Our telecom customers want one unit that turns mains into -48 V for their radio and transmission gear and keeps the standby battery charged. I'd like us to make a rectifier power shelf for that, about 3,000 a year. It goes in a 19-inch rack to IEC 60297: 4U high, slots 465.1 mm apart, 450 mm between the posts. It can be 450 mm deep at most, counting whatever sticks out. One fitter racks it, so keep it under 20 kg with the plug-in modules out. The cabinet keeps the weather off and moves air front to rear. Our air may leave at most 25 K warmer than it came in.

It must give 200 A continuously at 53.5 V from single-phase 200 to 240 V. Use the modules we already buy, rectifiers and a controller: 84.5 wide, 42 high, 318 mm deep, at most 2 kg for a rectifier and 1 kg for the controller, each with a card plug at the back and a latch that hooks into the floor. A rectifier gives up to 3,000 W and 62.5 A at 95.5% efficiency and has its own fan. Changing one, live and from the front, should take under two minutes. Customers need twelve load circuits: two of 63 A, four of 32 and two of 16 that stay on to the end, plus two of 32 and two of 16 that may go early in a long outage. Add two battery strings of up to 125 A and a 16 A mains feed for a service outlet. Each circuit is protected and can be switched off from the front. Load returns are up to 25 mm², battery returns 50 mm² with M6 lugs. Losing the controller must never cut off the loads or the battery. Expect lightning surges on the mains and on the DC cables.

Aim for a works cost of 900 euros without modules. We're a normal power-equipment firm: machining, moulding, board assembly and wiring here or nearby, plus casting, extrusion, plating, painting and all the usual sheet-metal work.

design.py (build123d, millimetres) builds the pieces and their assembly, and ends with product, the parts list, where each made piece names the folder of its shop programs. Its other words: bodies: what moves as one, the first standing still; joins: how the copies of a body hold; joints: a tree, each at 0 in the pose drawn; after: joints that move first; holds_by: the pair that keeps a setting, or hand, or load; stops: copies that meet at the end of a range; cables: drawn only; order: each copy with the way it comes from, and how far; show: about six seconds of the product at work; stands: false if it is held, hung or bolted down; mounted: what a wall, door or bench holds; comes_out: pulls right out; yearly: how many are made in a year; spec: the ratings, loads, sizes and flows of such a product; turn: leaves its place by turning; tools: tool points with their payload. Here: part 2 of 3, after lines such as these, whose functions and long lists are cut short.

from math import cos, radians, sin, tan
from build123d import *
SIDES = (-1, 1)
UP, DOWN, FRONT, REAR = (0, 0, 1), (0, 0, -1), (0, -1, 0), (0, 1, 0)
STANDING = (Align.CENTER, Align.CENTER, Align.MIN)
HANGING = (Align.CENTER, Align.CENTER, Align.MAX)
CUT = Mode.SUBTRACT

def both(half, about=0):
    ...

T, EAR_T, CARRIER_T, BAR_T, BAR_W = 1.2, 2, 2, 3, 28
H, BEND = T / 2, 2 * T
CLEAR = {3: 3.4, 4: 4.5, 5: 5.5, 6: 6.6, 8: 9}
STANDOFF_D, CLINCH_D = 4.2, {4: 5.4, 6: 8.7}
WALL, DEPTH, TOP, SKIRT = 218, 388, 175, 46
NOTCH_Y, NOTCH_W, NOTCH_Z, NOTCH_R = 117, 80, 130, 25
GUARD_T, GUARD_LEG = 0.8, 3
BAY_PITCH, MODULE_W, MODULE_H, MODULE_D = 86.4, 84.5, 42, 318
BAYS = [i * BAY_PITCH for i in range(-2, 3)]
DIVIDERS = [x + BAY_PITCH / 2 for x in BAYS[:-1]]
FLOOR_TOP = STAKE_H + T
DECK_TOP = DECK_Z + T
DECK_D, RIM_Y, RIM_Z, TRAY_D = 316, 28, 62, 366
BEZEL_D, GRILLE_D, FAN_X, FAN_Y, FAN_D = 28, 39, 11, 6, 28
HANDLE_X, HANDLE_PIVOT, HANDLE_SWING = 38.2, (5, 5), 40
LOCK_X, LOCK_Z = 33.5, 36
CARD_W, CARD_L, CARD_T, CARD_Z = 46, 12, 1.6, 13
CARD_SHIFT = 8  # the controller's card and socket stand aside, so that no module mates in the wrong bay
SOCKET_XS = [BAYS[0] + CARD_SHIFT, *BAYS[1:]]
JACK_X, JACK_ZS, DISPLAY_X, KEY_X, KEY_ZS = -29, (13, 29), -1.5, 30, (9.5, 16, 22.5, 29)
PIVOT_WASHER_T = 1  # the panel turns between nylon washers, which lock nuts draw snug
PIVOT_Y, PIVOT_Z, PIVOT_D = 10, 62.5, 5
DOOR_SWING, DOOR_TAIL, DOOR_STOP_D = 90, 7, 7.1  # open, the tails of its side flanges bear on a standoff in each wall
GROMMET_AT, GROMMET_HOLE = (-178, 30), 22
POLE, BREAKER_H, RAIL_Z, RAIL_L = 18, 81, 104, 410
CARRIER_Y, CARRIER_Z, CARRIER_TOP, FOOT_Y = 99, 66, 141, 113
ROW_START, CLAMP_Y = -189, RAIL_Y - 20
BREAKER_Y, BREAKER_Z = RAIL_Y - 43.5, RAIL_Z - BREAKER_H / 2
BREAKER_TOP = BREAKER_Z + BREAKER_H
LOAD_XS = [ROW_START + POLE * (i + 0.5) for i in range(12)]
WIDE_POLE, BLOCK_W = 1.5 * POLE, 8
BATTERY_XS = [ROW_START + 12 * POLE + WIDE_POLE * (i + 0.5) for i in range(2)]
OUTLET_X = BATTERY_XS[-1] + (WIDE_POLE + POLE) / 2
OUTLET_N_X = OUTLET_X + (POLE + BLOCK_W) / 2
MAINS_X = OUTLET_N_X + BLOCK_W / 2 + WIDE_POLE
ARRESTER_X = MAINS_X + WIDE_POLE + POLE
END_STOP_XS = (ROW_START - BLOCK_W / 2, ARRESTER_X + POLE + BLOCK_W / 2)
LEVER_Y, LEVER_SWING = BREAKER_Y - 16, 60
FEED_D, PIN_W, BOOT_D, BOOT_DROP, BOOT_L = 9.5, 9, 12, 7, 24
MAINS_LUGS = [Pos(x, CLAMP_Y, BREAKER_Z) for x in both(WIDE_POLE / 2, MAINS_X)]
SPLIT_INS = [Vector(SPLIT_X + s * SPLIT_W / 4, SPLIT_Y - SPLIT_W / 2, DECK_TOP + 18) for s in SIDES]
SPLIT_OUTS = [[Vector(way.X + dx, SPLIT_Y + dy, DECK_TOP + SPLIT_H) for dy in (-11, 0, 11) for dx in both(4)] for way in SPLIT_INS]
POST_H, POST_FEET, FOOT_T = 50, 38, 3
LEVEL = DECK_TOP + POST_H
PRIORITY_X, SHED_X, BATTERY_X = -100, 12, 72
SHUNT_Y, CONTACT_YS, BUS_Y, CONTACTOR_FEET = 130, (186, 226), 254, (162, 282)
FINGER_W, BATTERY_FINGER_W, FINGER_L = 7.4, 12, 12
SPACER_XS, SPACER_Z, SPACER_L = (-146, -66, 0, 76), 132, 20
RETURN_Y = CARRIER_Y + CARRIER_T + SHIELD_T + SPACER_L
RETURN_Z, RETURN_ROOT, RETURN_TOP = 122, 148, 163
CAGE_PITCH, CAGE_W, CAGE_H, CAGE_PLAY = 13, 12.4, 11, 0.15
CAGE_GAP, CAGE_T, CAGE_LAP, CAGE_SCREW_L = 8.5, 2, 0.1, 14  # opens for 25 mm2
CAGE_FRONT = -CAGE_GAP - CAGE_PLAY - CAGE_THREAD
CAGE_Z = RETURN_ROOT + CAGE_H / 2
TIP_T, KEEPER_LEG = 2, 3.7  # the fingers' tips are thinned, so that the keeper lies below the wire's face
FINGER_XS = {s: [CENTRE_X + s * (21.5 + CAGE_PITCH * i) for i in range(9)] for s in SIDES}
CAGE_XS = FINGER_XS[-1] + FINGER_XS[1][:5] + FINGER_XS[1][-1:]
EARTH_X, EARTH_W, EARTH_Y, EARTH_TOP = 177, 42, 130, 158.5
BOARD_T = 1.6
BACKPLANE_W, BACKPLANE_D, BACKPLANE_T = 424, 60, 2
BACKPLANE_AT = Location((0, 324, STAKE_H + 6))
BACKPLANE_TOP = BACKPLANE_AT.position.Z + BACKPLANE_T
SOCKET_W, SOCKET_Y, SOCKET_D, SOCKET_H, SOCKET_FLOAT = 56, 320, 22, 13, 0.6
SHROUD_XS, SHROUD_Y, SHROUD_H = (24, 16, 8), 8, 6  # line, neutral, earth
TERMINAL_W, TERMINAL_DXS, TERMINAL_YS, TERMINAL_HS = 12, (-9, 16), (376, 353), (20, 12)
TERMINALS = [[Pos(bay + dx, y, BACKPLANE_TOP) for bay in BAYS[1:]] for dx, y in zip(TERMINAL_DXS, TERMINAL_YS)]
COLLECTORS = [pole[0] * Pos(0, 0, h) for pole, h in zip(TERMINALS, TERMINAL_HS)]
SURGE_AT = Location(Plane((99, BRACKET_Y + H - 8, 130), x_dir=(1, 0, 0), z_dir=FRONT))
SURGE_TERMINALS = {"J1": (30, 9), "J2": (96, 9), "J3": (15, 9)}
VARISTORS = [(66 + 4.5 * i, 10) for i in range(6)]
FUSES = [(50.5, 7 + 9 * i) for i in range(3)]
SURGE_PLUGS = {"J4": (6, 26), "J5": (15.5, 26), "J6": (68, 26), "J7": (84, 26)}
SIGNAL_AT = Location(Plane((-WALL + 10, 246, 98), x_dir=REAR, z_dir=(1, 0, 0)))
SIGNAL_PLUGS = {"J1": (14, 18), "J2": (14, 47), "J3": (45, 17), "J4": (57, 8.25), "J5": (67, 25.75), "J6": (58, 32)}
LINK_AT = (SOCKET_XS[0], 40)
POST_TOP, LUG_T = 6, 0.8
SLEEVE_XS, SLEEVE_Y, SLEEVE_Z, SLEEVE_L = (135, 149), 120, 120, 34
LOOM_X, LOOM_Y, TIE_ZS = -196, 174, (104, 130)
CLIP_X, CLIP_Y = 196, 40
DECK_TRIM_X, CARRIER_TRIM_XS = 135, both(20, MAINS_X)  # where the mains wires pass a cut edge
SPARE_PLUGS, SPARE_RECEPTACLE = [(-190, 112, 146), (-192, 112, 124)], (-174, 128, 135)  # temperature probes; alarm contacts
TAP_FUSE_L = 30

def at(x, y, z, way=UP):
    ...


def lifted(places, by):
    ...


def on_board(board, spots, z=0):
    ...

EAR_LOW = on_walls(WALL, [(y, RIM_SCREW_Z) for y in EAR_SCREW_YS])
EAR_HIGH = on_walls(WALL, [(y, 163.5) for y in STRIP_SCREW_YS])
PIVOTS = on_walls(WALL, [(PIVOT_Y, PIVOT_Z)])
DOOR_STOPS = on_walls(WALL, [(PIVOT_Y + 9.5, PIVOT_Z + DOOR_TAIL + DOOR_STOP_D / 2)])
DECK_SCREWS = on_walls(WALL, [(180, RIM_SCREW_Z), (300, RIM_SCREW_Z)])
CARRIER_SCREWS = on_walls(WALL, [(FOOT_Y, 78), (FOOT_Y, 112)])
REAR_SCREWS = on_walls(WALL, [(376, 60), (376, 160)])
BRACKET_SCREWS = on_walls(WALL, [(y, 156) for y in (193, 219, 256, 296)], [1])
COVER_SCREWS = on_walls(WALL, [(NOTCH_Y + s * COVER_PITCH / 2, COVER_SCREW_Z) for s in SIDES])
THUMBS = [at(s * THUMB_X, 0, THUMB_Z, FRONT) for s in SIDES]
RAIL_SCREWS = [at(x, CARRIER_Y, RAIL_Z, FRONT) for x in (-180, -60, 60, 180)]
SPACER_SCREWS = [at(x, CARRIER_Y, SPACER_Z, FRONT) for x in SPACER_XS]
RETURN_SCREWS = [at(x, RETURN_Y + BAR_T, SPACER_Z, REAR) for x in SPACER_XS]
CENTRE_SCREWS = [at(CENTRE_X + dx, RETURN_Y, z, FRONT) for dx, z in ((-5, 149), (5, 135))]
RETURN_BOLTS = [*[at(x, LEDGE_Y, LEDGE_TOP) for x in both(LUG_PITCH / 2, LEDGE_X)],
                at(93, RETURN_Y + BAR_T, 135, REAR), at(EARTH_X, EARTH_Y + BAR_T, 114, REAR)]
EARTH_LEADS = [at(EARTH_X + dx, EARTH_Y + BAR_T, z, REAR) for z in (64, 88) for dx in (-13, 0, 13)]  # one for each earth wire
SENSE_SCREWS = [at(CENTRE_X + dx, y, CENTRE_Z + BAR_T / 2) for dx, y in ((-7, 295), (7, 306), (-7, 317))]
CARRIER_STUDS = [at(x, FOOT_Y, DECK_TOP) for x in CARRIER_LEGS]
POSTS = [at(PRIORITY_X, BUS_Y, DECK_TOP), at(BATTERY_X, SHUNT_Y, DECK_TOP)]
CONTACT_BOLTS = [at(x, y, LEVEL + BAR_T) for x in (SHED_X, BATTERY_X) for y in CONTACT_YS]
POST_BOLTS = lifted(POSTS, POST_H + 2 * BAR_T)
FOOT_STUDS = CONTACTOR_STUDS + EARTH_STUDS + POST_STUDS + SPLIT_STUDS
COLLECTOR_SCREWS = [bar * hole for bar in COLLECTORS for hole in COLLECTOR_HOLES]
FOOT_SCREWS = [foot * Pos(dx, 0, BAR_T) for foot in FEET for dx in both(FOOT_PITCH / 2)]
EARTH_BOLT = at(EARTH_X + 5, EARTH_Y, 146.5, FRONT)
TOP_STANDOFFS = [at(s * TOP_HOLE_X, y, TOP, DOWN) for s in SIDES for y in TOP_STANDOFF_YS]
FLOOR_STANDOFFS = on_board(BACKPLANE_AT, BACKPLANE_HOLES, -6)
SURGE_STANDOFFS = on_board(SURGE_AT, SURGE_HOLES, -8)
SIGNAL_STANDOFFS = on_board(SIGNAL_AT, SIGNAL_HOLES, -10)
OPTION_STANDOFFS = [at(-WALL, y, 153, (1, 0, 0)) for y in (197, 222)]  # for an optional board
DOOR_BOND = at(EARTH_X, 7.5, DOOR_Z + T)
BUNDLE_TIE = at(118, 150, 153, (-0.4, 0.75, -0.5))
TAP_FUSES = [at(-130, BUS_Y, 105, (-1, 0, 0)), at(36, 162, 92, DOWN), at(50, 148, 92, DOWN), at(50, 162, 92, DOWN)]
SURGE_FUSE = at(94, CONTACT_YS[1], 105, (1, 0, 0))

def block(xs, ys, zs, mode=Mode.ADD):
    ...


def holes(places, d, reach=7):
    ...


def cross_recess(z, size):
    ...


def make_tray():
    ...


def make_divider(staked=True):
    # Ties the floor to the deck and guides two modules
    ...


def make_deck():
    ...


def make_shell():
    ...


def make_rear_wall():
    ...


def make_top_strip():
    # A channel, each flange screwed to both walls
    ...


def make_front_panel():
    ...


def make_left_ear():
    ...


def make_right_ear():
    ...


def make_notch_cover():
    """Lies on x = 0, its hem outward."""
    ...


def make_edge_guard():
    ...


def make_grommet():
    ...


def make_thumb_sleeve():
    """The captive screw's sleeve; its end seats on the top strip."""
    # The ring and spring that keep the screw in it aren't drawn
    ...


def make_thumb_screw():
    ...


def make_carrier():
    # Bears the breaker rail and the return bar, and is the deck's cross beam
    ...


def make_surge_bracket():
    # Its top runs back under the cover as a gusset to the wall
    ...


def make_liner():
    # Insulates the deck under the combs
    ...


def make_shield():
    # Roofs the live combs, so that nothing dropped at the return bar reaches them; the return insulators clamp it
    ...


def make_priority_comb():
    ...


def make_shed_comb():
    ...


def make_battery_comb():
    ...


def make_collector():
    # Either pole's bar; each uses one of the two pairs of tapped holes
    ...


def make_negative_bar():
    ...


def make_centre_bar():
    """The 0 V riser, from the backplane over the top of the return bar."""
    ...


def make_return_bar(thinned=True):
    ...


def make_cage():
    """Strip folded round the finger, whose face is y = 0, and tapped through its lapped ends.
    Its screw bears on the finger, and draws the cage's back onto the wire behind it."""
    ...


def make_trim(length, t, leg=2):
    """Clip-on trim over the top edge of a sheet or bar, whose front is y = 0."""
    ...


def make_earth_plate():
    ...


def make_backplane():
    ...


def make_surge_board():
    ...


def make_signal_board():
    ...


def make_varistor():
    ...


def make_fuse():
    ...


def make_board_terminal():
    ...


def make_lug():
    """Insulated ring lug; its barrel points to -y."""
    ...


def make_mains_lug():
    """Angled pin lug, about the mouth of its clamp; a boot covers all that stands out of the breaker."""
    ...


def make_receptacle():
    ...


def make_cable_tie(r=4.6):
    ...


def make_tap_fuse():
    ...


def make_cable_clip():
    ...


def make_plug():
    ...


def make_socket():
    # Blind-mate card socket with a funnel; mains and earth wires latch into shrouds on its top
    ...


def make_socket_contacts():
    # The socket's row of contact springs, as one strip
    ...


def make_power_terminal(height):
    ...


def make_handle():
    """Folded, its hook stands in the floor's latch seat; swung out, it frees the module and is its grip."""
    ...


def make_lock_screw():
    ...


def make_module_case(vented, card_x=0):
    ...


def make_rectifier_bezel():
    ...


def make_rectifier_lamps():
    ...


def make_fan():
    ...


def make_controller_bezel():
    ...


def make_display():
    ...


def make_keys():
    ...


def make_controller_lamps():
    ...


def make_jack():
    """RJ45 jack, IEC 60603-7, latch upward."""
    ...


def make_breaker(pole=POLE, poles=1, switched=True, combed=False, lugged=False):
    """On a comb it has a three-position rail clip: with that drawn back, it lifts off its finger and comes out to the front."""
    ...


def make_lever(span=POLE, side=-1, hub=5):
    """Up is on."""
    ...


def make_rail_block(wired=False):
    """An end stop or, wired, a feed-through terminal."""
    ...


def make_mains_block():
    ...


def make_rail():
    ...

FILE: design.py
def make_contactor():
    with BuildPart() as contactor:
        with BuildSketch():
            with Locations((0, sum(CONTACTOR_FEET) / 2)):
                RectangleRounded(56, 104, 8)
        extrude(amount=POST_H - 3)
        fillet(contactor.edges().group_by(Axis.Z)[-1], 3)
        block(both(10), (CONTACTOR_FEET[0] - 7, CONTACTOR_FEET[1] + 7), (0, FOOT_T))
        with Locations(*[(0, y) for y in CONTACT_YS]):
            Cylinder(10, POST_H, align=STANDING)
        holes([at(0, y, POST_H) for y in CONTACT_YS], 8, 15)
        holes([at(0, y, 0) for y in CONTACTOR_FEET], CLEAR[4])
    return contactor.part

def make_shunt():
    ends = SHUNT_Y, CONTACT_YS[0]
    with BuildPart() as shunt:
        for y in ends:
            block(both(BAR_W / 2), both(13, y), (0, BAR_T))
        block(both(BAR_W / 2 - 2), ends, (0.5, BAR_T - 0.5))
        holes([at(0, y, 0) for y in ends], CLEAR[8])
    return shunt.part


def make_insulator(d, length, thread, depth):
    with BuildPart() as insulator:
        with BuildSketch():
            RegularPolygon(d / 2, 6, major_radius=False)
        extrude(amount=length)
        holes([at(0, 0, 0), at(0, 0, length)], thread, depth)
    return insulator.part


def make_post():
    """Its steel foot takes the bus bolt's torque to two studs."""
    with BuildPart() as post:
        add(make_insulator(22, POST_H, 8, 14))
        with BuildSketch():
            SlotOverall(POST_FEET + 14, 14)
        extrude(amount=FOOT_T)
        holes([at(x, 0, 0) for x in both(POST_FEET / 2)], CLEAR[4])
    return post.part


# Standard parts
def make_pan_screw(d, length):
    across, high = {3: (5.6, 2.4), 4: (8, 3.1), 5: (9.5, 3.7), 6: (12, 4.6)}[d]
    with BuildPart() as screw:
        Cylinder(across / 2, high, align=STANDING)
        fillet(screw.edges().sort_by(Axis.Z)[-1], high / 2)
        Cylinder(d / 2, length, align=HANGING)
        cross_recess(high, d)
    return screw.part


def make_cage_screw():
    with BuildPart() as screw:
        with Locations((0, 0, 1)):
            add(make_pan_screw(5, CAGE_SCREW_L + 1))
        Cylinder(5.4, 1, align=STANDING)
    return screw.part


def make_bolt(d, length, recess=False):
    flats, high = {6: (10, 4), 8: (13, 5.3)}[d]
    with BuildPart() as bolt:
        with BuildSketch():
            RegularPolygon(flats / 2, 6, major_radius=False)
        extrude(amount=high)
        Cylinder(d / 2, length, align=HANGING)
        if recess:
            cross_recess(high, d)
    return bolt.part


def make_nut(d, insert=0):
    flats, high = {4: (7, 3.2), 5: (8, 4.7), 8: (13, 6.8)}[d]
    with BuildPart() as nut:
        with BuildSketch():
            RegularPolygon(flats / 2, 6, major_radius=False)
        extrude(amount=high)
        Cylinder(flats / 2 - 0.3, high + insert, align=STANDING)
        Hole(d / 2)
    return nut.part


def make_ring(outside, bore, length):
    """A washer, a standoff or, without a bore, a stud."""
    with BuildPart() as ring:
        Cylinder(outside / 2, length, align=STANDING)
        if bore:
            Hole(bore / 2)
    return ring.part


def make_clinch_nut(d):
    across, high = {4: (7.9, 2), 6: (11, 4)}[d]
    with BuildPart() as nut:
        Cylinder(across / 2, high, align=STANDING)
        Cylinder(CLINCH_D[d] / 2, 0.9, align=HANGING)
        Cylinder(d / 2, 10, mode=CUT)
    return nut.part


def behind(places, depth):
    return [p * Location((0, 0, -depth), (180, 0, 0)) for p in places]


def copies(part, places):
    return [place * part for place in places]


def row(xs, y=0, z=0):
    return [Pos(x, y, z) for x in xs]


CONTROLLER_BAY, RECTIFIER_BAYS = row(BAYS[:1], 0, FLOOR_TOP), row(BAYS[1:], 0, FLOOR_TOP)
LOCK = at(LOCK_X, -T - 3, LOCK_Z, FRONT)
BUS_BOLTS = CONTACT_BOLTS + POST_BOLTS + [EARTH_BOLT]
LUGS = on_board(SURGE_AT, list(SURGE_TERMINALS.values())[:2], BOARD_T + POST_TOP)
BREAKERS = {  # rating, grams, places along the rail
    "Breaker 63 A": ("60 V DC 63 A", 110, LOAD_XS[:2]),
    "Breaker 32 A": ("60 V DC 32 A", 105, LOAD_XS[2:6] + LOAD_XS[8:10]),
    "Breaker 16 A": ("60 V DC 16 A", 100, LOAD_XS[6:8] + LOAD_XS[10:]),
    "Battery breaker": ("60 V DC 125 A", 160, BATTERY_XS),
    "Outlet breaker": ("230 V 16 A", 100, [OUTLET_X]),
    "Mains breaker": ("230 V 125 A two-pole", 310, [MAINS_X]),
}
SEATS = {kind: row(xs) for kind, (_, _, xs) in BREAKERS.items()}
STUDS = CARRIER_STUDS + FOOT_STUDS + [DOOR_BOND]

if __name__ == "__main__":
    m3x6, m4x6, m5x10 = make_pan_screw(3, 6), make_pan_screw(4, 6), make_pan_screw(5, 10)
    breaker, lever, handle, lock_screw = make_breaker(combed=True), make_lever(), make_handle(), make_lock_screw()
    m6x12, m6_washer = make_pan_screw(6, 12), make_ring(11.8, 6.1, 1.6)
    assembly = Compound(children=[
        Location() * make_tray(),  # Tray-1
        *copies(make_divider(), row(DIVIDERS)),  # Divider
        Location() * make_deck(),  # Deck-1
        Location() * make_shell(),  # Shell-1
        Location() * make_rear_wall(),  # Rear wall-1
        Location() * make_top_strip(),  # Top strip-1
        Location() * make_front_panel(),  # Front panel-1
        Location() * make_left_ear(),  # Left ear-1
        Location() * make_right_ear(),  # Right ear-1
        *copies(make_notch_cover(), [Pos(s * (WALL + GUARD_T), NOTCH_Y) * Rot(0, 0, 90 - 90 * s) for s in SIDES]),  # Notch cover
        *copies(make_edge_guard(), row(both(WALL - H))),  # Edge guard
        Pos(*GROMMET_AT, TOP) * make_grommet(),  # Grommet-1
        *copies(make_thumb_sleeve(), THUMBS),  # Thumb sleeve
        *copies(make_thumb_screw(), THUMBS),  # Thumb screw
        Location() * make_carrier(),  # Carrier-1
        Location() * make_surge_bracket(),  # Surge bracket-1
        Pos(0, CARRIER_Y - 25, DECK_TOP) * make_liner(),  # Liner-1
        Location() * make_shield(),  # Shield-1
        Location() * make_priority_comb(),  # Priority comb-1
        Location() * make_shed_comb(),  # Shed comb-1
        Location() * make_battery_comb(),  # Battery comb-1
        Location() * make_negative_bar(),  # Negative bar-1
        Location() * make_centre_bar(),  # Centre bar-1
        *copies(make_collector(), COLLECTORS),  # Collector
        Location() * make_return_bar(),  # Return bar-1
        Location() * make_earth_plate(),  # Earth plate-1
        *copies(make_cage(), row(CAGE_XS, RETURN_Y, CAGE_Z)),  # Cage
        *copies(make_cage_screw(), [at(x, RETURN_Y - CAGE_SCREW_L, CAGE_Z, FRONT) for x in CAGE_XS]),  # Cage screw

        *copies(make_trim(9 * CAGE_PITCH, TIP_T, KEEPER_LEG), row([FINGER_XS[s][4] for s in SIDES], RETURN_Y, RETURN_TOP)),  # Keeper
        Pos(DECK_TRIM_X, DECK_D - T, RIM_Z) * make_trim(70, T),  # Deck trim-1
        *copies(make_trim(26, CARRIER_T), [p * Rot(0, 180, 0) for p in row(CARRIER_TRIM_XS, CARRIER_Y, CARRIER_Z)]),  # Carrier trim
        BACKPLANE_AT * make_backplane(),  # Backplane-1
        SURGE_AT * make_surge_board(),  # Surge board-1
        SIGNAL_AT * make_signal_board(),  # Signal board-1
        *copies(make_varistor(), on_board(SURGE_AT, VARISTORS, BOARD_T)),  # Varistor
        *copies(make_fuse(), on_board(SURGE_AT, FUSES, BOARD_T)),  # Fuse
        *copies(make_board_terminal(), on_board(SURGE_AT, SURGE_TERMINALS.values(), BOARD_T)),  # Board terminal
        *copies(make_lug(), LUGS),  # Lug
        *copies(m3x6, lifted(LUGS, LUG_T)),  # Lug screw
        *copies(make_ring(12, 10.4, SLEEVE_L), row(SLEEVE_XS, SLEEVE_Y, SLEEVE_Z)),  # Sleeve
        *copies(make_cable_tie(), [Pos(LOOM_X, LOOM_Y, z) for z in TIE_ZS]),  # Cable tie
        BUNDLE_TIE * make_cable_tie(9),  # Bundle tie-1
        *copies(make_tap_fuse(), TAP_FUSES),  # Tap fuse
        SURGE_FUSE * make_tap_fuse(),  # Surge fuse-1
        Pos(CLIP_X, CLIP_Y, DECK_TOP) * make_cable_clip(),  # Cable clip-1
        *copies(make_plug(), map(Pos, SPARE_PLUGS)),  # Spare plug
        Pos(SPARE_RECEPTACLE) * make_receptacle(),  # Spare receptacle-1
        *copies(make_socket(), row(SOCKET_XS, SOCKET_Y, BACKPLANE_TOP)),  # Socket
        *copies(make_socket_contacts(), row(SOCKET_XS, SOCKET_Y, BACKPLANE_TOP)),  # Socket contacts
        *copies(make_power_terminal(TERMINAL_HS[0]), TERMINALS[0]),  # Return terminal
        *copies(make_power_terminal(TERMINAL_HS[1]), TERMINALS[1]),  # Power terminal
        *copies(make_module_case(True), RECTIFIER_BAYS),  # Rectifier
        *copies(make_rectifier_bezel(), RECTIFIER_BAYS),  # Rectifier bezel
        *copies(make_rectifier_lamps(), RECTIFIER_BAYS),  # Rectifier lamps
        *copies(make_fan(), [bay * Location((FAN_X, FAN_Y, MODULE_H / 2), (90, 0, 0)) for bay in RECTIFIER_BAYS]),  # Rectifier fan
        *copies(handle, RECTIFIER_BAYS),  # Rectifier handle
        *copies(lock_screw, [bay * LOCK for bay in RECTIFIER_BAYS]),  # Rectifier screw
        *copies(make_module_case(False, CARD_SHIFT), CONTROLLER_BAY),  # Controller
        *copies(make_controller_bezel(), CONTROLLER_BAY),  # Controller bezel
        *copies(make_display(), CONTROLLER_BAY),  # Controller display
        *copies(make_keys(), CONTROLLER_BAY),  # Controller keys
        *copies(make_controller_lamps(), CONTROLLER_BAY),  # Controller lamps
        *copies(make_jack(), [CONTROLLER_BAY[0] * Location((JACK_X, 0, z), (0, a, 0)) for z, a in zip(JACK_ZS, (180, 0))]),  # Controller jack
        *copies(handle, CONTROLLER_BAY),  # Controller handle
        CONTROLLER_BAY[0] * LOCK * lock_screw,  # Controller screw-1
        Location() * make_rail(),  # Rail-1
        *copies(make_rail_block(), row(END_STOP_XS)),  # End stop
        Pos(OUTLET_N_X, 0, 0) * make_rail_block(wired=True),  # Neutral terminal-1
        Location() * make_mains_block(),  # Mains block-1
        *copies(breaker, SEATS["Breaker 63 A"]),  # Breaker 63 A
        *copies(lever, SEATS["Breaker 63 A"]),  # Breaker 63 A lever
        *copies(breaker, SEATS["Breaker 32 A"]),  # Breaker 32 A
        *copies(lever, SEATS["Breaker 32 A"]),  # Breaker 32 A lever
        *copies(breaker, SEATS["Breaker 16 A"]),  # Breaker 16 A
        *copies(lever, SEATS["Breaker 16 A"]),  # Breaker 16 A lever
        *copies(make_breaker(WIDE_POLE, combed=True), SEATS["Battery breaker"]),  # Battery breaker
        *copies(make_lever(WIDE_POLE), SEATS["Battery breaker"]),  # Battery breaker lever
        *copies(make_breaker(), SEATS["Outlet breaker"]),  # Outlet breaker
        *copies(lever, SEATS["Outlet breaker"]),  # Outlet breaker lever
        *copies(make_breaker(WIDE_POLE, 2, lugged=True), SEATS["Mains breaker"]),  # Mains breaker
        *copies(make_lever(2 * WIDE_POLE), SEATS["Mains breaker"]),  # Mains breaker lever
        *copies(make_mains_lug(), MAINS_LUGS),  # Mains lug
        Pos(ARRESTER_X, 0, 0) * make_breaker(poles=2, switched=False),  # Surge arrester-1
        *copies(make_contactor(), row((SHED_X, BATTERY_X), 0, DECK_TOP)),  # Contactor
        Pos(BATTERY_X, 0, LEVEL) * make_shunt(),  # Shunt-1
        *copies(make_post(), POSTS),  # Post insulator
        *copies(make_insulator(14, SPACER_L, 5, 9), lifted(RETURN_SCREWS, -SPACER_L - BAR_T)),  # Return insulator
        *copies(m4x6, DECK_SCREWS + CARRIER_SCREWS + REAR_SCREWS + BRACKET_SCREWS),  # Shell screw
        *copies(make_pan_screw(4, 8), lifted(EAR_LOW + EAR_HIGH, EAR_T)),  # Ear screw
        *copies(make_pan_screw(PIVOT_D, 14), lifted(PIVOTS, EAR_T)),  # Pivot screw
        *copies(make_ring(10, 5.3, PIVOT_WASHER_T), behind(PIVOTS, T) + behind(PIVOTS, 2 * T + PIVOT_WASHER_T)),  # Pivot washer
        *copies(make_nut(PIVOT_D, 1.5), behind(PIVOTS, 2 * (T + PIVOT_WASHER_T))),  # Pivot nut
        *copies(m4x6, lifted(RAIL_SCREWS, 1)),  # Rail screw
        *copies(make_pan_screw(4, 12), lifted(COVER_SCREWS, GUARD_T + T)),  # Cover screw
        *copies(make_ring(9, 4.3, GUARD_T), COVER_SCREWS),  # Cover washer
        *copies(m5x10, SPACER_SCREWS + RETURN_SCREWS),  # Insulator screw
        *copies(m6_washer, lifted(CENTRE_SCREWS, BAR_T) + RETURN_BOLTS),  # Return washer
        *copies(m6x12, lifted(CENTRE_SCREWS, BAR_T + 1.6)),  # Centre screw
        *copies(make_bolt(6, 12), lifted(RETURN_BOLTS, 1.6)),  # Return bolt
        *copies(make_clinch_nut(6), behind(CENTRE_SCREWS + RETURN_BOLTS, BAR_T)),  # Clinch nut
        *copies(m6_washer, COLLECTOR_SCREWS + FOOT_SCREWS),  # Collector washer
        *copies(make_pan_screw(6, 16), lifted(COLLECTOR_SCREWS, 1.6)),  # Collector screw
        *copies(m6x12, lifted(FOOT_SCREWS, 1.6)),  # Foot screw
        *copies(make_ring(7.6, 4.1, 0.9), EARTH_LEADS),  # Earth washer
        *copies(make_pan_screw(4, 8), lifted(EARTH_LEADS, 0.9)),  # Earth lead screw
        *copies(make_clinch_nut(4), behind(BRACKET_SCREWS, 2 * T)),  # Bracket nut
        *copies(m3x6, SENSE_SCREWS),  # Sense screw
        *copies(m3x6, lifted(FLOOR_STANDOFFS, 6 + BACKPLANE_T)),  # Backplane screw
        *copies(m3x6, lifted(SURGE_STANDOFFS, 8 + BOARD_T) + lifted(SIGNAL_STANDOFFS, 10 + BOARD_T)),  # Board screw
        *copies(make_ring(STANDOFF_D, 3, 6), FLOOR_STANDOFFS),  # Floor standoff
        *copies(make_ring(STANDOFF_D, 3, 8), SURGE_STANDOFFS + TOP_STANDOFFS),  # Standoff
        *copies(make_ring(STANDOFF_D, 3, 10), SIGNAL_STANDOFFS + OPTION_STANDOFFS),  # Wall standoff
        *copies(make_ring(DOOR_STOP_D, 4, 6), behind(DOOR_STOPS, 0)),  # Door stop
        *copies(make_ring(4, 0, 10), lifted(STUDS, -T)),  # Stud
        *copies(make_nut(4, 1.8), lifted(CARRIER_STUDS, CARRIER_T) + lifted(FOOT_STUDS, FOOT_T) + [DOOR_BOND]),  # Stud nut
        *copies(make_ring(16, 8.4, 1.6), BUS_BOLTS),  # Bus washer
        *copies(make_ring(14.8, 8.1, 2), lifted(BUS_BOLTS, 1.6)),  # Lock washer
        *copies(make_bolt(8, 20), lifted(BUS_BOLTS[:-1], 3.6)),  # Bus bolt
        *copies(make_bolt(8, 20, recess=True), lifted(BUS_BOLTS[-1:], 3.6)),  # Earth screw
        EARTH_BOLT * Pos(0, 0, -BAR_T - 6.8) * make_nut(8),  # Earth nut-1
    ])


def names(piece, *numbers):
    """Copies of a piece, from the first number to the last."""
    return [f"{piece}-{i}" for i in range(numbers[0], numbers[-1] + 1)]


def put(what, way, travel=30):
    return {"put": [what] if isinstance(what, str) else what, "from": list(way), "travel": travel}


def driven(piece, places, first=1, travel=18):
    """Steps for fasteners: one for each way that their places face."""
    ways = [tuple(round(v) for v in p.z_axis.direction) for p in places]
    return [put([f"{piece}-{first + i}" for i, w in enumerate(ways) if w == way], way, travel) for way in dict.fromkeys(ways)]


def group(name, steps, way, travel):
    return [{"group": name, "steps": steps}, put("@" + name, way, travel)]


def loaded(unit, n, parts):
    if unit == "Controller":
        return [put(parts, FRONT, 340)]
    case, bezel, lamps, fan = parts
    return group(f"rectifier {n}", [put([bezel, lamps], FRONT), put(fan, REAR), put(case, REAR)], FRONT, 340)


def made(material, finish, *pieces, **more):
    return {p: {"folder": p.lower().replace(" ", "_"), "material": material, "finish": finish, **more} for p in pieces}


def bought(name, finish, material, grams, **more):
    return {"bought": name, "finish": finish, "material": material, "grams": grams, **more}


def thread(d, start, end, male=False):
    return {"male": male, "d": d, "pitch": {3: 0.5, 4: 0.7, 5: 0.8, 6: 1, 8: 1.25}[d], "from": list(start), "to": list(end)}


def module_pieces(unit, name, grams, bezel):
    return {
        unit: bought(name, "zinc steel", STEEL, grams),
        f"{unit} bezel": bought(name, bezel, "PC-ABS V0", 40),
        f"{unit} lamps": bought(name, "#9fb5a0 plastic", "PC", 0.1),
        f"{unit} handle": bought(name, "#55585b paint", "stainless steel 304", 5),
        f"{unit} screw": bought(name, "stainless steel", "stainless steel 304", 0.7),
    }


def module_joints(unit, n, x):
    body, (y, z) = f"{unit.lower()} {n}", HANDLE_PIVOT
    return [
        {"name": f"{body} lock", "type": "screw", "on": f"{body} handle", "moves": f"{body} screw", "pitch": 0.5,
         "at": [x + LOCK_X, 0, FLOOR_TOP + LOCK_Z], "axis": FRONT, "range": [0, 2520]},
        {"name": f"{body} latch", "type": "hinge", "on": body, "moves": f"{body} handle", "at": [x + HANDLE_X, y, FLOOR_TOP + z],
         "axis": [1, 0, 0], "range": [0, HANDLE_SWING], "after": {f"{body} lock": 2520}, "holds_by": "hand"},
        {"name": f"{body} slide", "type": "slide", "on": "frame", "moves": body, "at": [x, 0, FLOOR_TOP], "axis": FRONT,
         "range": [0, MODULE_D + CARD_L], "comes_out": True, "after": {f"{body} lock": 2520, f"{body} latch": HANDLE_SWING}},
    ]


def cage_joints(n, x):
    place, pitch = [x, RETURN_Y, CAGE_Z], 0.8
    return [
        {"name": f"cage screw {n}", "type": "screw", "on": f"cage {n}", "moves": f"cage screw {n}", "pitch": pitch, "at": place,
         "axis": FRONT, "range": [0, 360 * (1 - CAGE_FRONT) / pitch], "comes_out": True},
        {"name": f"cage {n}", "type": "slide", "on": "frame", "moves": f"cage {n}", "at": place, "axis": REAR, "range": [0, CAGE_GAP],
         "after": {f"cage screw {n}": 360 * CAGE_GAP / pitch}, "holds_by": [f"Cage screw-{n}", "Return bar-1"]},
    ]


STEEL, TIN = "galvanised steel DX51D", "tin"
RECTIFIER = "rectifier module 48 V 3000 W 62.5 A, with input fuses, latch and captive screw"
CONTROLLER = "controller module 48 V 5 W, with display, keys, two RJ45 jacks, latch and captive screw"
SOCKET = "blind-mate card socket 75 A, with shrouded mains and earth contacts 250 V 25 A"
CAPTIVE = "captive knurled panel screw M4"
MODULES = {("Controller", 1, BAYS[0]): ["Controller-1", *names("Controller jack", 1, 2),
                                        *[f"Controller {p}-1" for p in ("bezel", "display", "keys", "lamps")]],
           **{("Rectifier", n, BAYS[n]): [f"Rectifier{p}-{n}" for p in ("", " bezel", " lamps", " fan")] for n in range(1, 5)}}
ROW = sorted((x, kind, n) for kind, (_, _, xs) in BREAKERS.items() for n, x in enumerate(xs, 1))
COMBS = {"Priority comb-1": ROW[:8], "Shed comb-1": ROW[8:12], "Battery comb-1": ROW[12:14]}
BACKPLANE_PARTS = names("Socket", 1, 5) + names("Return terminal", 1, 4) + names("Power terminal", 1, 4)
SURGE_PARTS = names("Varistor", 1, 6) + names("Fuse", 1, 3) + names("Board terminal", 1, 3)
LEFT, RIGHT = (-1, 0, 0), (1, 0, 0)


# Harness
def wire(d, colour, *points, body="frame", start=None):
    points = [Vector(p) for p in points]
    ways = [(after - before).normalized() for before, after in zip(points[:1] + points, points[1:] + points[-1:])]
    return {"d": d, "finish": f"{colour} plastic",
            "through": [[start if start and i == 0 else body, list(p), list(way)] for i, (p, way) in enumerate(zip(points, ways))]}


def lead(place, first, last):
    """Two points on a place's axis: they bring a wire square to its terminal."""
    return [p.position for z in (first, last) for p in lifted([place], z)]


def to_socket(lane, bay, pin, y, z):
    """Over the deck's rear edge, along behind it, and down into a shroud of a socket."""
    x, top = bay + SHROUD_XS[pin], BACKPLANE_TOP + SOCKET_H + SHROUD_H
    way = 1 if x > lane else -1
    along = [(lane + 10 * way, y, z), (lane + 18 * way, y, z), (x - 18 * way, y, z), (x - 10 * way, y, z)] if abs(x - lane) > 40 else []
    return [(lane, DECK_D - 10, z + 23), (lane, y - 2, z + 20), *along, *[(x, SOCKET_Y + SHROUD_Y, top + dz) for dz in (7, 0)]]


def upright(x, y, first, last):
    """A straight run from one height to another, with a little more at each end."""
    more = 3 if last > first else -3
    return [(x, y, z) for z in (first - more, first, last, last + more)]


def under_carrier(x, z, gap, v=0):
    """From the lower clamp of a rail unit, and back through a gap between the carrier's legs."""
    return [(x, CLAMP_Y, z + 2), (x, CLAMP_Y, BREAKER_Z - 3), ((x + gap) / 2, CLAMP_Y + 10, 55 + v), (gap, CARRIER_Y - 5, 56 + v), (gap, FOOT_Y + 10, 59 + v)]


def ease(start, end, n=8):
    """A shallow S that leaves and arrives along y."""
    x, y, z = end - start
    shares = [(1 - cos(radians(180 * i / n))) / 2 for i in range(n + 1)]
    return [start + (x * s, y * i / n, z * s) for i, s in enumerate(shares)]


def into(way):
    """Down into one of the mains block's ways."""
    return [way + (0, -3, 10), way + (0, 0, 3), way]


def lug_on(bolt, dx=0, dy=0):
    """Where a wire leaves the lug under a bus bolt's washer."""
    return bolt.position + (dx, dy, 1.5)


def fused(d, colour, fuse, before, after):
    """The two wires of an in-line fuse."""
    return wire(d, colour, *before, *lead(fuse, -4, 0)), wire(d, colour, *lead(fuse, TAP_FUSE_L, TAP_FUSE_L + 4), *after)


def loom(i, port):
    """The ith wire of the loom, from the deck to its plug on the signal board."""
    u, v = 3.4 * cos(radians(i * 360 / 7)), 3.4 * sin(radians(i * 360 / 7))
    return [(-30, 146 + u, 52 + v), (-135, 148 + u, 55 + v), (-170, 150 + u, 56 + v), (-192 + u, 160 + v, 66),
            *upright(LOOM_X + u, LOOM_Y + v, TIE_ZS[0] - 3, TIE_ZS[1]), (LOOM_X + u, 186, 152 - v), (LOOM_X + 6 + u, 215, 152 - v), *lead(PORT[port], 22, 3)]

def sense_lead(i, x):
    """From a breaker's upper clamp, along behind the carrier's edge to the signal board."""
    u, v, turn = 1.2 * (i % 4), 1.2 * (i // 4), ROW_START + POLE
    way = 1 if x < turn else -1
    along = [(x - 10, CARRIER_Y + 5 + u, 142 + v), (turn + 12, CARRIER_Y + 5 + u, 142 + v)] if x > turn + POLE else []
    return [(x, CLAMP_Y + 3, BREAKER_TOP - 3), (x, CLAMP_Y + 6, BREAKER_TOP + 3), (x + way, CARRIER_Y - 2, BREAKER_TOP + 2), *along,
            (turn + u, 112, 136 + v), (turn + u, 122, 118 + v), (turn + u, 160, 112 + v), (turn + u, 250, 114 + v), *lead(PORT["J3"], 22, 3)]


BLUE, YELLOW = "#2a6fd0", "#e2c21c"
PORT = {ref: on_board(SIGNAL_AT, [spot], BOARD_T)[0] for ref, spot in SIGNAL_PLUGS.items()}
ALARM_PORT = on_board(SURGE_AT, [SURGE_PLUGS["J6"]], BOARD_T)[0]
LINK_PORT = on_board(BACKPLANE_AT, [LINK_AT], BACKPLANE_T)[0]
SENSE = [p.position + (0, 0, 2) for p in SENSE_SCREWS]
EARTHS = [lead(p, 1, 8) for p in EARTH_LEADS]
LUG_ENDS = [(p * Pos(0, -21, 1.5)).position for p in LUGS]
COIL_LEADS = [[(x + dx, 170, 56), (x + dx, 156, 53), (x + dx - 14, 144, 50)] for x in (SHED_X, BATTERY_X) for dx in (-20, 20)]
SHUNT_TAPS = [(BATTERY_X - BAR_W / 2 + 1, y, LEVEL + BAR_T / 2) for y in (SHUNT_Y + 11, CONTACT_YS[0] - 11)]
QUAD = [(-2, -2), (-2, 2), (2, -2), (2, 2)]
# Lugs, ferrules and mating plugs are left off the wires' ends, and the alarm, link and spare-plug cables have several cores
HARNESS = [
    # Line and neutral, 25 mm2 on angled pin lugs, from the mains breaker to the mains block
    *[wire(FEED_D, colour, *ease(lug.position + (0, BOOT_L, -BOOT_DROP), way))
      for colour, lug, way in zip(("black", BLUE), MAINS_LUGS, SPLIT_INS)],
    # From there, 4 mm2, to the outlet's breaker and neutral terminal, the arrester, and each rectifier's socket
    *[wire(4, colour, *under_carrier(x, z, gap, v), (min(gap, 148), 128 - v, 85), *into(way)) for colour, x, z, gap, v, way in [
        ("black", OUTLET_X, BREAKER_Z, 103, -4, SPLIT_OUTS[0][0]), (BLUE, OUTLET_N_X, RAIL_Z - 22, 107, 2, SPLIT_OUTS[1][0]),
        ("black", ARRESTER_X - POLE / 2, BREAKER_Z, 156, 0, SPLIT_OUTS[0][1]), (BLUE, ARRESTER_X + POLE / 2, BREAKER_Z, 155, -4, SPLIT_OUTS[1][1])]],
    *[wire(4, BLUE, *into(way)[::-1], (rise - 6 + u, 134 + v, 106 + v), *upright(rise + u, SLEEVE_Y + v, SLEEVE_Z, SLEEVE_Z + SLEEVE_L),
           (rise - 8 + u, 131 + v, 164 - v), *lead(BUNDLE_TIE * Pos(8 * pin - 4 + u, v * 0.9), -4, 4), (lane + u, 172 - v, 135),
           (lane + u, 196, 110 - v), (lane + u, 216, 76 - v), (lane + u, 240, 72 - v), *to_socket(lane + u, bay, pin, 321 + 4.2 * pin, 50 - v))
      for pin, (ways, rise, lane) in enumerate(zip(SPLIT_OUTS, SLEEVE_XS, (113, 123))) for way, bay, (u, v) in zip(ways[2:], BAYS[1:], QUAD)],
    # Earth, each wire under its own screw: sockets, arrester and front panel; and 35 mm2 from the return bar
    wire(4, YELLOW, *EARTHS[3], (151, 136, 96), (140, 108, 104), (116, 109, 136), (111, 117, 153), (107, 134, 152), (105, 172, 128), (105, 196, 108),
         (105, 216, 76), (105, 240, 72), *to_socket(105, BAYS[1], 2, 330, 48)),
    *[wire(4, YELLOW, *EARTHS[i], (lane + 14, 172, 70), (lane, 240, 70), *to_socket(lane, bay, 2, 330, z))
      for i, bay, lane, z in zip((0, 1, 4), BAYS[2:], (146, 152, 158), (52, 48, 50))],
    wire(4, YELLOW, *EARTHS[5], (204, 138, 100), (204, 120, 128), (196, 100, 148), (ARRESTER_X + POLE / 2, CLAMP_Y + 5, 151),
         (ARRESTER_X + POLE / 2, CLAMP_Y, BREAKER_TOP - 3)),
    wire(3, YELLOW, lifted([DOOR_BOND], 4)[0].position, (EARTH_X + 8, 18, 68), *[(CLIP_X, CLIP_Y + dy, DECK_TOP + 5.5) for dy in (-10, -4, 4, 10)],
         (CLIP_X, 105, 52), (203, 128, 58), *EARTHS[2][::-1], start="panel"),
    wire(11, YELLOW, RETURN_BOLTS[2].position + (7, 5.5, 0), (112, 136, 131), (125, 138, 126), (150, 139, 117), RETURN_BOLTS[3].position + (-7, 5.5, 0)),
    # Each fan's two leads, to its rectifier's board
    *[wire(1.5, colour, *[(bay + FAN_X + dx, FAN_Y + FAN_D + dy, FLOOR_TOP + z) for dy, z in ((0, 38), (8, 32), (12, 3))], body=f"rectifier {n}")
      for n, bay in enumerate(BAYS[1:], 1) for colour, dx in (("red", 16), ("black", 18))],
    # Surge board
    wire(3.5, "black", LUG_ENDS[0], LUG_ENDS[0] + (0, 0, -4), (118, 244, 112), (100, 260, 112), (10, 300, 116), (-4, 306, 135), SENSE[1] + (4, 0, 0)),
    *fused(3.5, BLUE, SURGE_FUSE, [lug_on(CONTACT_BOLTS[3], 9)], [LUG_ENDS[1] + (-6, 0, -9), LUG_ENDS[1]]),
    wire(2, "black", *lead(ALARM_PORT, 3, 14), (160, 212, 120), (150, 250, 90), (110, 296, 82), (90, 298, 66), (-170, 300, 66), *lead(PORT["J4"], 16, 3)),
    # Signal board: 0 V, a feed from each side of the battery contactor, shunt and coils
    wire(2, "black", SENSE[0], (-60, 292, 130), (-70, 285, 85), (-160, 270, 80), *lead(PORT["J1"], 18, 3)),
    *fused(2, BLUE, TAP_FUSES[0], [lug_on(POST_BOLTS[0], -9)], lead(PORT["J1"], 18, 3)),
    *[half for i, (fuse, tap, port) in enumerate(zip(TAP_FUSES[1:], [lug_on(CONTACT_BOLTS[2], -9), *SHUNT_TAPS], ("J1", "J3", "J3")))
      for half in fused(2.4, "black", fuse, [tap], [(fuse.position.X - 12, 149, 52), *loom(i, port)])],
    *[wire(2.4, "black", *points, *loom(i, "J2")) for i, points in enumerate(COIL_LEADS, 3)],
    # Each DC breaker's outer clamp is sensed through a 100k resistor in its ferrule; the twelve load leads meet on one pin
    *[wire(1.2, "black", *sense_lead(i, x)) for i, x in enumerate(LOAD_XS + BATTERY_XS)],
    # The link to the controller, and the installer's leads
    wire(6, "black", *lead(PORT["J5"], 3, 16), (-180, 335, 90), *lead(LINK_PORT, 30, 3)),
    wire(2, "black", SENSE[2], (-62, 312, 134), (-110, 280, 84), (-176, 150, 100), SPARE_RECEPTACLE),
    *[wire(4, "black", *lead(PORT["J6"], 3, 20), (-182, 220, z), (-182, 165, z - 14), (x, y + 16, z - 2), (x, y + 5, z)) for x, y, z in SPARE_PLUGS],
]

product = {
    "name": "Embedded 48 V rectifier shelf, 4U, 200 A",
    "yearly": 3000,
    "pieces": {
        **made(STEEL, "zinc steel", "Tray", "Deck", "Shell", "Rear wall", "Top strip", "Carrier", "Surge bracket", "Notch cover"),
        **made(STEEL, "zinc steel", "Divider", set=True),
        **made("steel DC01", "zinc steel", "Left ear", "Right ear", "Cage"),
        **made("steel DC01", "#585d61 paint", "Front panel"),
        **made("copper", TIN, "Priority comb", "Shed comb", "Battery comb", "Negative bar", "Centre bar", "Collector", "Return bar",
               "Earth plate"),
        **made("PC V0", "black plastic", "Liner", "Shield"),
        **made("FR4", "green plastic", "Backplane", "Surge board", "Signal board"),
        **module_pieces("Rectifier", RECTIFIER, 1600, "#4a4d50 plastic"),
        "Rectifier fan": bought("fan 40 x 28 12 V 10 W 26 CFM 650 Pa, supplied in the rectifier", "black plastic", "PBT-GF30 V0", 50),
        **module_pieces("Controller", CONTROLLER, 600, "#7d8083 plastic"),
        "Controller display": bought(CONTROLLER, "#5f8570 plastic", "glass", 8),
        "Controller keys": bought(CONTROLLER, "#c8c8c8 plastic", "PC", 2),
        "Controller jack": bought(CONTROLLER, "nickel", "brass C260", 4),
        "Socket": bought(SOCKET, "black plastic", "PBT-GF30 V0", 27),
        "Socket contacts": bought(SOCKET, "gold", "phosphor bronze", 3, flexible=True),
        **{piece: bought(f"solder-in power terminal M6 x {h} 100 A", TIN, "brass C360", h, threads=[thread(6, (0, 0, h), (0, 0, 0))])
           for piece, h in zip(("Return terminal", "Power terminal"), TERMINAL_HS)},
        **{kind + part: bought(f"circuit breaker {rating}, rail mount, with screw clamp terminals", finish, "PA6 V0", 3 if part else grams)
           for kind, (rating, grams, _) in BREAKERS.items() for part, finish in (("", "#e4e4df plastic"), (" lever", "black plastic"))},
        "Varistor": bought("disc varistor 10 mm 82 V", "#e3a224 plastic", "ceramic", 2),
        "Fuse": bought("fuse 5 x 20 10 A 125 V DC in a covered holder", "#a9aaa2 plastic", "PC V0", 4),
        "Board terminal": bought("solder-in screw terminal M3", TIN, "brass C360", 2, threads=[thread(3, (0, 0, POST_TOP), (0, 0, 0))]),
        "Lug": bought("insulated ring lug M3 for 6 mm2", "#d9961e plastic", "copper", 2),
        "Mains lug": bought("angled pin lug for 25 mm2 in an insulating boot", "black plastic", "copper", 9),
        "Spare plug": bought("four-way cable plug", "#e9e6d8 plastic", "PA6 V0", 3),
        "Spare receptacle": bought("insulated blade receptacle 6.3", "#c4484a plastic", "brass C260", 1),
        "Surge arrester": bought("surge arrester 275 V class C two-pole, rail mount", "#e4e4df plastic", "PA6 V0", 210),
        "End stop": bought("screw end clamp for 35 mm rail", "grey plastic", "PA6 V0", 10),
        "Neutral terminal": bought("feed-through terminal 6 mm2 41 A, rail mount", f"{BLUE} plastic", "PA6 V0", 14),
        "Mains block": bought("two-pole distribution block 400 V 125 A, finger-safe, 35 mm2 in and 6 x 6 mm2 out", "grey plastic", "PA6 V0", 120),
        "Tap fuse": bought("fuse 5 x 20 3.15 A 125 V DC in an in-line holder", "black plastic", "PA6 V0", 4),
        "Surge fuse": bought("fuse 5 x 20 20 A 125 V DC in an in-line holder", "black plastic", "PA6 V0", 4),
        "Rail": bought("top-hat rail IEC 60715 35 x 7.5 x 410", "zinc steel", "steel DC01", 150),
        "Contactor": bought("DC contactor 200 A, normally closed, coil 48 V 8 W", "#8a5424 plastic", "bakelite", 550,
                            threads=[thread(8, (0, y, POST_H), (0, y, POST_H - 15)) for y in CONTACT_YS]),
        "Shunt": bought("blade shunt 300 A 25 mV", "copper", "copper", 50),
        "Post insulator": bought("standoff insulator M8 x 50 on a steel foot", "#8c2a1c plastic", "bakelite", 65,
                                 threads=[thread(8, (0, 0, POST_H), (0, 0, POST_H - 14))]),
        "Return insulator": bought("standoff insulator M5 x 20", "#8c2a1c plastic", "bakelite", 10,
                                   threads=[thread(5, (0, 0, z), (0, 0, abs(z - 9))) for z in (0, SPACER_L)]),
        "Keeper": bought("clip-on edge trim for 2 mm", "#c9cbcc plastic", "PC V0", 1, flexible=True),
        "Deck trim": bought("clip-on edge trim for 1.2 mm", "black plastic", "PC V0", 0.5, flexible=True),
        "Carrier trim": bought("clip-on edge trim for 2 mm", "black plastic", "PC V0", 0.2, flexible=True),
        "Edge guard": bought("clip-on grommet strip for 1.2 mm sheet", "#c9cfcf plastic", "PA6 V0", 1, flexible=True),
        "Lock washer": bought("spring lock washer DIN 127 for M8", "zinc steel", "spring steel", 1.6),
        **dict.fromkeys(("Return washer", "Collector washer"), bought("spring lock washer DIN 127 for M6", "zinc steel", "spring steel", 0.9)),
        "Earth washer": bought("spring lock washer DIN 127 for M4", "zinc steel", "spring steel", 0.2),
        "Earth screw": bought("hexagon screw M8 x 20 with cross recess", "zinc steel", "bolt steel 23MnB4", 13,
                              threads=[thread(8, (0, 0, 0), (0, 0, -20), True)]),
        "Cage screw": bought("pan head screw M5 x 14 with cross recess and washer collar", "zinc steel", "bolt steel 23MnB4", 3.8,
                             threads=[thread(5, (0, 0, 0), (0, 0, -CAGE_SCREW_L), True)]),
        "Sleeve": bought("heat-shrink sleeve 12 x 34", "black plastic", "PVC", 1),
        **dict.fromkeys(("Cable tie", "Bundle tie"), bought("cable tie 2.5", "#e9e9e4 plastic", "PA6 V0", 0.2)),
        "Cable clip": bought("self-adhesive cable clip for 3 mm", "#e9e9e4 plastic", "PA6 V0", 0.5),
        "Grommet": bought("blind grommet for a 22 mm hole", "black rubber", "rubber EPDM", 2),
        "Thumb sleeve": bought(CAPTIVE, "nickel", "stainless steel 303", 3),
        "Thumb screw": bought(CAPTIVE, "#dcdcdc paint", "stainless steel 303", 6, threads=[thread(4, (0, 0, -10), (0, 0, -15), True)]),
        **{piece: {"bought": standard} for standard, pieces in {
            "ISO7045 M3x6": ("Sense screw", "Backplane screw", "Board screw", "Lug screw"),
            "ISO7045 M4x6": ("Shell screw", "Rail screw"), "ISO7045 M4x8": ("Ear screw", "Earth lead screw"),
            "NYLON M5": ("Pivot washer",), "ISO7040 M5": ("Pivot nut",),
            "ISO7045 M4x12": ("Cover screw",), "ISO7045 M5x10": ("Insulator screw",), "ISO7045 M5x14": ("Pivot screw",),
            "ISO7045 M6x12": ("Centre screw", "Foot screw"), "ISO7045 M6x16": ("Collector screw",),
            "ISO4017 M6x12": ("Return bolt",), "ISO4017 M8x20": ("Bus bolt",),
            "ISO7089 M4": ("Cover washer",), "ISO7089 M8": ("Bus washer",), "ISO10511 M4": ("Stud nut",), "ISO4032 M8": ("Earth nut",),
            "STANDOFF M3x6": ("Floor standoff",), "STANDOFF M3x8": ("Standoff",), "STANDOFF M3x10": ("Wall standoff",),
            "STANDOFF M4x6": ("Door stop",), "STUD M4x10": ("Stud",),
            "CLINCH M4": ("Bracket nut",), "CLINCH M6": ("Clinch nut",)}.items() for piece in pieces},
    },
    "bodies": {
        "frame": ["Tray-1"],
        "panel": ["Front panel-1", *names("Thumb sleeve", 1, 2), "Stud-17", "Stud nut-17"],
        **{f"thumb screw {n}": [f"Thumb screw-{n}"] for n in (1, 2)},
        **{f"{piece.lower()} {n}": [f"{piece}-{n}"] for piece in ("Cage", "Cage screw") for n in range(1, len(CAGE_XS) + 1)},
        **{f"{kind.lower()} {n}": [f"{kind} lever-{n}"] for _, kind, n in ROW},
        **{f"{unit.lower()} {n}{part}": [f"{unit}{part}-{n}"] if part else parts
           for (unit, n, _), parts in MODULES.items() for part in ("", " handle", " screw")},
    },
    "joins": [
        *[[copy, other, how] for how, other, some in [
            ("stake", "Tray-1", names("Divider", 1, 4)),
            ("stake", "Deck-1", names("Divider", 1, 4)),
            # Studs, standoffs, nuts and sleeves are self-clinching: the sheet flows into a groove under a head, which isn't drawn
            ("press", "Tray-1", names("Floor standoff", 1, 10)),
            ("press", "Deck-1", names("Stud", 1, 16)),
            ("press", "Front panel-1", ["Stud-17", *names("Thumb sleeve", 1, 2)]),
            ("press", "Surge bracket-1", names("Standoff", 1, 2) + names("Bracket nut", 1, 4)),
            ("press", "Shell-1", names("Standoff", 3, 6) + names("Wall standoff", 1, 6) + names("Door stop", 1, 2)),
            ("press", "Return bar-1", names("Clinch nut", 1, 5)),
            ("press", "Earth plate-1", ["Clinch nut-6"]),
            ("solder", "Backplane-1", BACKPLANE_PARTS),
            ("solder", "Surge board-1", SURGE_PARTS),
            ("glue", "Deck-1", ["Liner-1", "Cable clip-1"]),  # both are self-adhesive
            ("clamp", "Rail-1", names("End stop", 1, 2)),
            ("clamp", "Return bar-1", names("Keeper", 1, 2)),
            ("clamp", "Deck-1", ["Deck trim-1"]),
            ("clamp", "Carrier-1", names("Carrier trim", 1, 2)),
            ("clamp", "Shell-1", names("Edge guard", 1, 2)),
            # The breakers' own screw terminals grip the fingers; their screws aren't drawn
            *[("clamp", comb, [f"{kind}-{n}" for _, kind, n in fed]) for comb, fed in COMBS.items()],
            ("clamp", "Mains breaker-1", names("Mains lug", 1, 2)),
        ] for copy in some],
    ],
    "joints": [
        # The captive screws ride on the panel, but their threads run in the top strip
        *[{"name": f"thumb screw {n}", "type": "screw", "on": "panel", "moves": f"thumb screw {n}", "pitch": 0.7,
           "at": list(p.position), "axis": FRONT, "range": [0, 1800], "comes_out": True} for n, p in enumerate(THUMBS, 1)],
        {"name": "panel", "type": "hinge", "on": "frame", "moves": "panel", "at": [0, PIVOT_Y, PIVOT_Z], "axis": [1, 0, 0],
         "range": [0, DOOR_SWING], "after": {"thumb screw 1": 1800, "thumb screw 2": 1800}, "holds_by": ["Pivot washer-1", "Front panel-1"]},
        *[{"name": f"{kind.lower()} {n}", "type": "hinge", "on": "frame", "moves": f"{kind.lower()} {n}", "at": [x, LEVER_Y, RAIL_Z],
           "axis": [1, 0, 0], "range": [0, LEVER_SWING], "holds_by": [f"{kind} lever-{n}", f"{kind}-{n}"]} for x, kind, n in ROW],
        *[joint for n, x in enumerate(CAGE_XS, 1) for joint in cage_joints(n, x)],
        *[joint for module in MODULES for joint in module_joints(*module)],
    ],
    "stops": [{"joint": "panel", "at": DOOR_SWING, "between": ["Front panel-1", "Door stop-1"]}],
    "order": [
        put("Tray-1", UP),
        put(names("Floor standoff", 1, 10), DOWN, 8),
        put(names("Divider", 1, 4), UP, 70),
        *group("deck", [put("Deck-1", UP), put(names("Stud", 1, 16), DOWN, 14)], UP, 30),
        *group("backplane", [put("Backplane-1", UP), put(BACKPLANE_PARTS + names("Socket contacts", 1, 5), UP)], UP, 70),
        put(names("Backplane screw", 1, 10), UP, 10),
        put(names("Collector", 1, 2), UP), put(names("Collector washer", 1, 8), UP), put(names("Collector screw", 1, 8), UP),
        put(["Liner-1", "Cable clip-1", "Deck trim-1"], UP),
        *group("earth", [put("Earth plate-1", UP), put("Clinch nut-6", FRONT, 10), put("Bus washer-7", FRONT), put("Lock washer-7", FRONT),
                         put("Earth screw-1", FRONT), put("Earth nut-1", REAR, 15)], UP, 30),
        put([*names("Contactor", 1, 2), *names("Post insulator", 1, 2), "Mains block-1"], UP),
        put(names("Stud nut", 5, 16), UP, 120),
        # The mains feeds go into their block first, and the breaker comes down onto their pins
        put(names("Mains lug", 1, 2), FRONT, 15),
        put(["Negative bar-1", "Shunt-1"], UP, 100), put(list(COMBS), UP, 100),
        # The fused leads go under the bus bolts
        put([*names("Tap fuse", 1, 4), "Surge fuse-1"], UP, 60),
        *[put(names(piece, 1, 6), UP) for piece in ("Bus washer", "Lock washer", "Bus bolt")],
        *group("breakers", [
            put("Carrier-1", UP), put(names("Carrier trim", 1, 2), DOWN), put("Rail-1", FRONT), put(names("Rail screw", 1, 4), FRONT, 15),
            # These clip on from the front; here they slide on from the ends
            put("End stop-1", LEFT),
            *[put(unit, RIGHT, 160) for unit in (["Outlet breaker-1", "Outlet breaker lever-1"], "Neutral terminal-1",
                                                 ["Mains breaker-1", "Mains breaker lever-1"], "Surge arrester-1", "End stop-2")]], UP, 120),
        put(names("Stud nut", 1, 4), UP, 110),
        put("Shield-1", UP, 60), put(names("Return insulator", 1, 4), REAR), put(names("Insulator screw", 1, 4), FRONT, 15),
        *group("return", [
            put("Return bar-1", UP), *driven("Clinch nut", behind(CENTRE_SCREWS + RETURN_BOLTS[:3], 0), travel=10),
            put(names("Cage", 1, 15), UP), put(names("Cage screw", 1, 15), FRONT, 20), put(names("Keeper", 1, 2), UP),
            put("Centre bar-1", UP, 60), put(names("Return washer", 1, 2), FRONT), put(names("Centre screw", 1, 2), FRONT)], UP, 160),
        put(names("Insulator screw", 5, 8), REAR, 15),
        put(names("Collector washer", 9, 12), UP), put(names("Foot screw", 1, 4), UP),
        # The harness is laid and screwed down while the top is open
        put(names("Sense screw", 1, 3), UP, 10),
        *[{"put": names(piece, 1, 6), "path": [[0, 25, 0], [0, 0, 120]]} for piece in ("Earth washer", "Earth lead screw")],
        put(names("Return washer", 5, 6), REAR), put(names("Return bolt", 3, 4), REAR),
        # These come in on it
        put(["Spare plug-2", "Spare receptacle-1", *names("Sleeve", 1, 2), "Bundle tie-1"], UP, 60), put("Spare plug-1", UP),
        put(names("Cable tie", 1, 2), RIGHT, 20),

        *group("shell", [
            put("Shell-1", UP), put(names("Standoff", 3, 6), UP, 10), put(names("Wall standoff", 1, 6), LEFT, 12), *driven("Door stop", DOOR_STOPS),
            put("Signal board-1", RIGHT), put(names("Board screw", 3, 6), RIGHT, 10),
            *group("surge", [
                put("Surge bracket-1", UP), put(names("Standoff", 1, 2), REAR, 10), put(names("Bracket nut", 1, 4), LEFT, 130),
                *group("surge board", [put("Surge board-1", FRONT), put(SURGE_PARTS, FRONT)], FRONT, 30),
                put(names("Board screw", 1, 2), FRONT, 10)], DOWN, 130),
            *driven("Shell screw", BRACKET_SCREWS, 13), put(names("Edge guard", 1, 2), UP, 55)], UP, 140),
        *driven("Shell screw", DECK_SCREWS + CARRIER_SCREWS),
        put(names("Lug", 1, 2), FRONT, 10), put(names("Lug screw", 1, 2), FRONT, 10),
        put("Rear wall-1", REAR),
        *driven("Shell screw", REAR_SCREWS, 9),
        *group("strip", [put("Top strip-1", UP), put("Grommet-1", UP, 10)], FRONT, 70),
        put("Left ear-1", LEFT), put("Right ear-1", RIGHT),
        *driven("Ear screw", EAR_LOW + EAR_HIGH),
        *driven("Cover washer", COVER_SCREWS),
        put("Notch cover-1", LEFT), put("Notch cover-2", RIGHT),
        *driven("Cover screw", COVER_SCREWS),
        # The DC breakers and the battery return bolts go in as they do in service
        *[{"put": [f"{kind}-{n}", f"{kind} lever-{n}"], "path": [[0, 0, FINGER_L + 0.5], [0, -110, 0]]} for fed in COMBS.values() for _, kind, n in fed],
        put(names("Return washer", 3, 4), UP, 60), put(names("Return bolt", 1, 2), UP, 60),
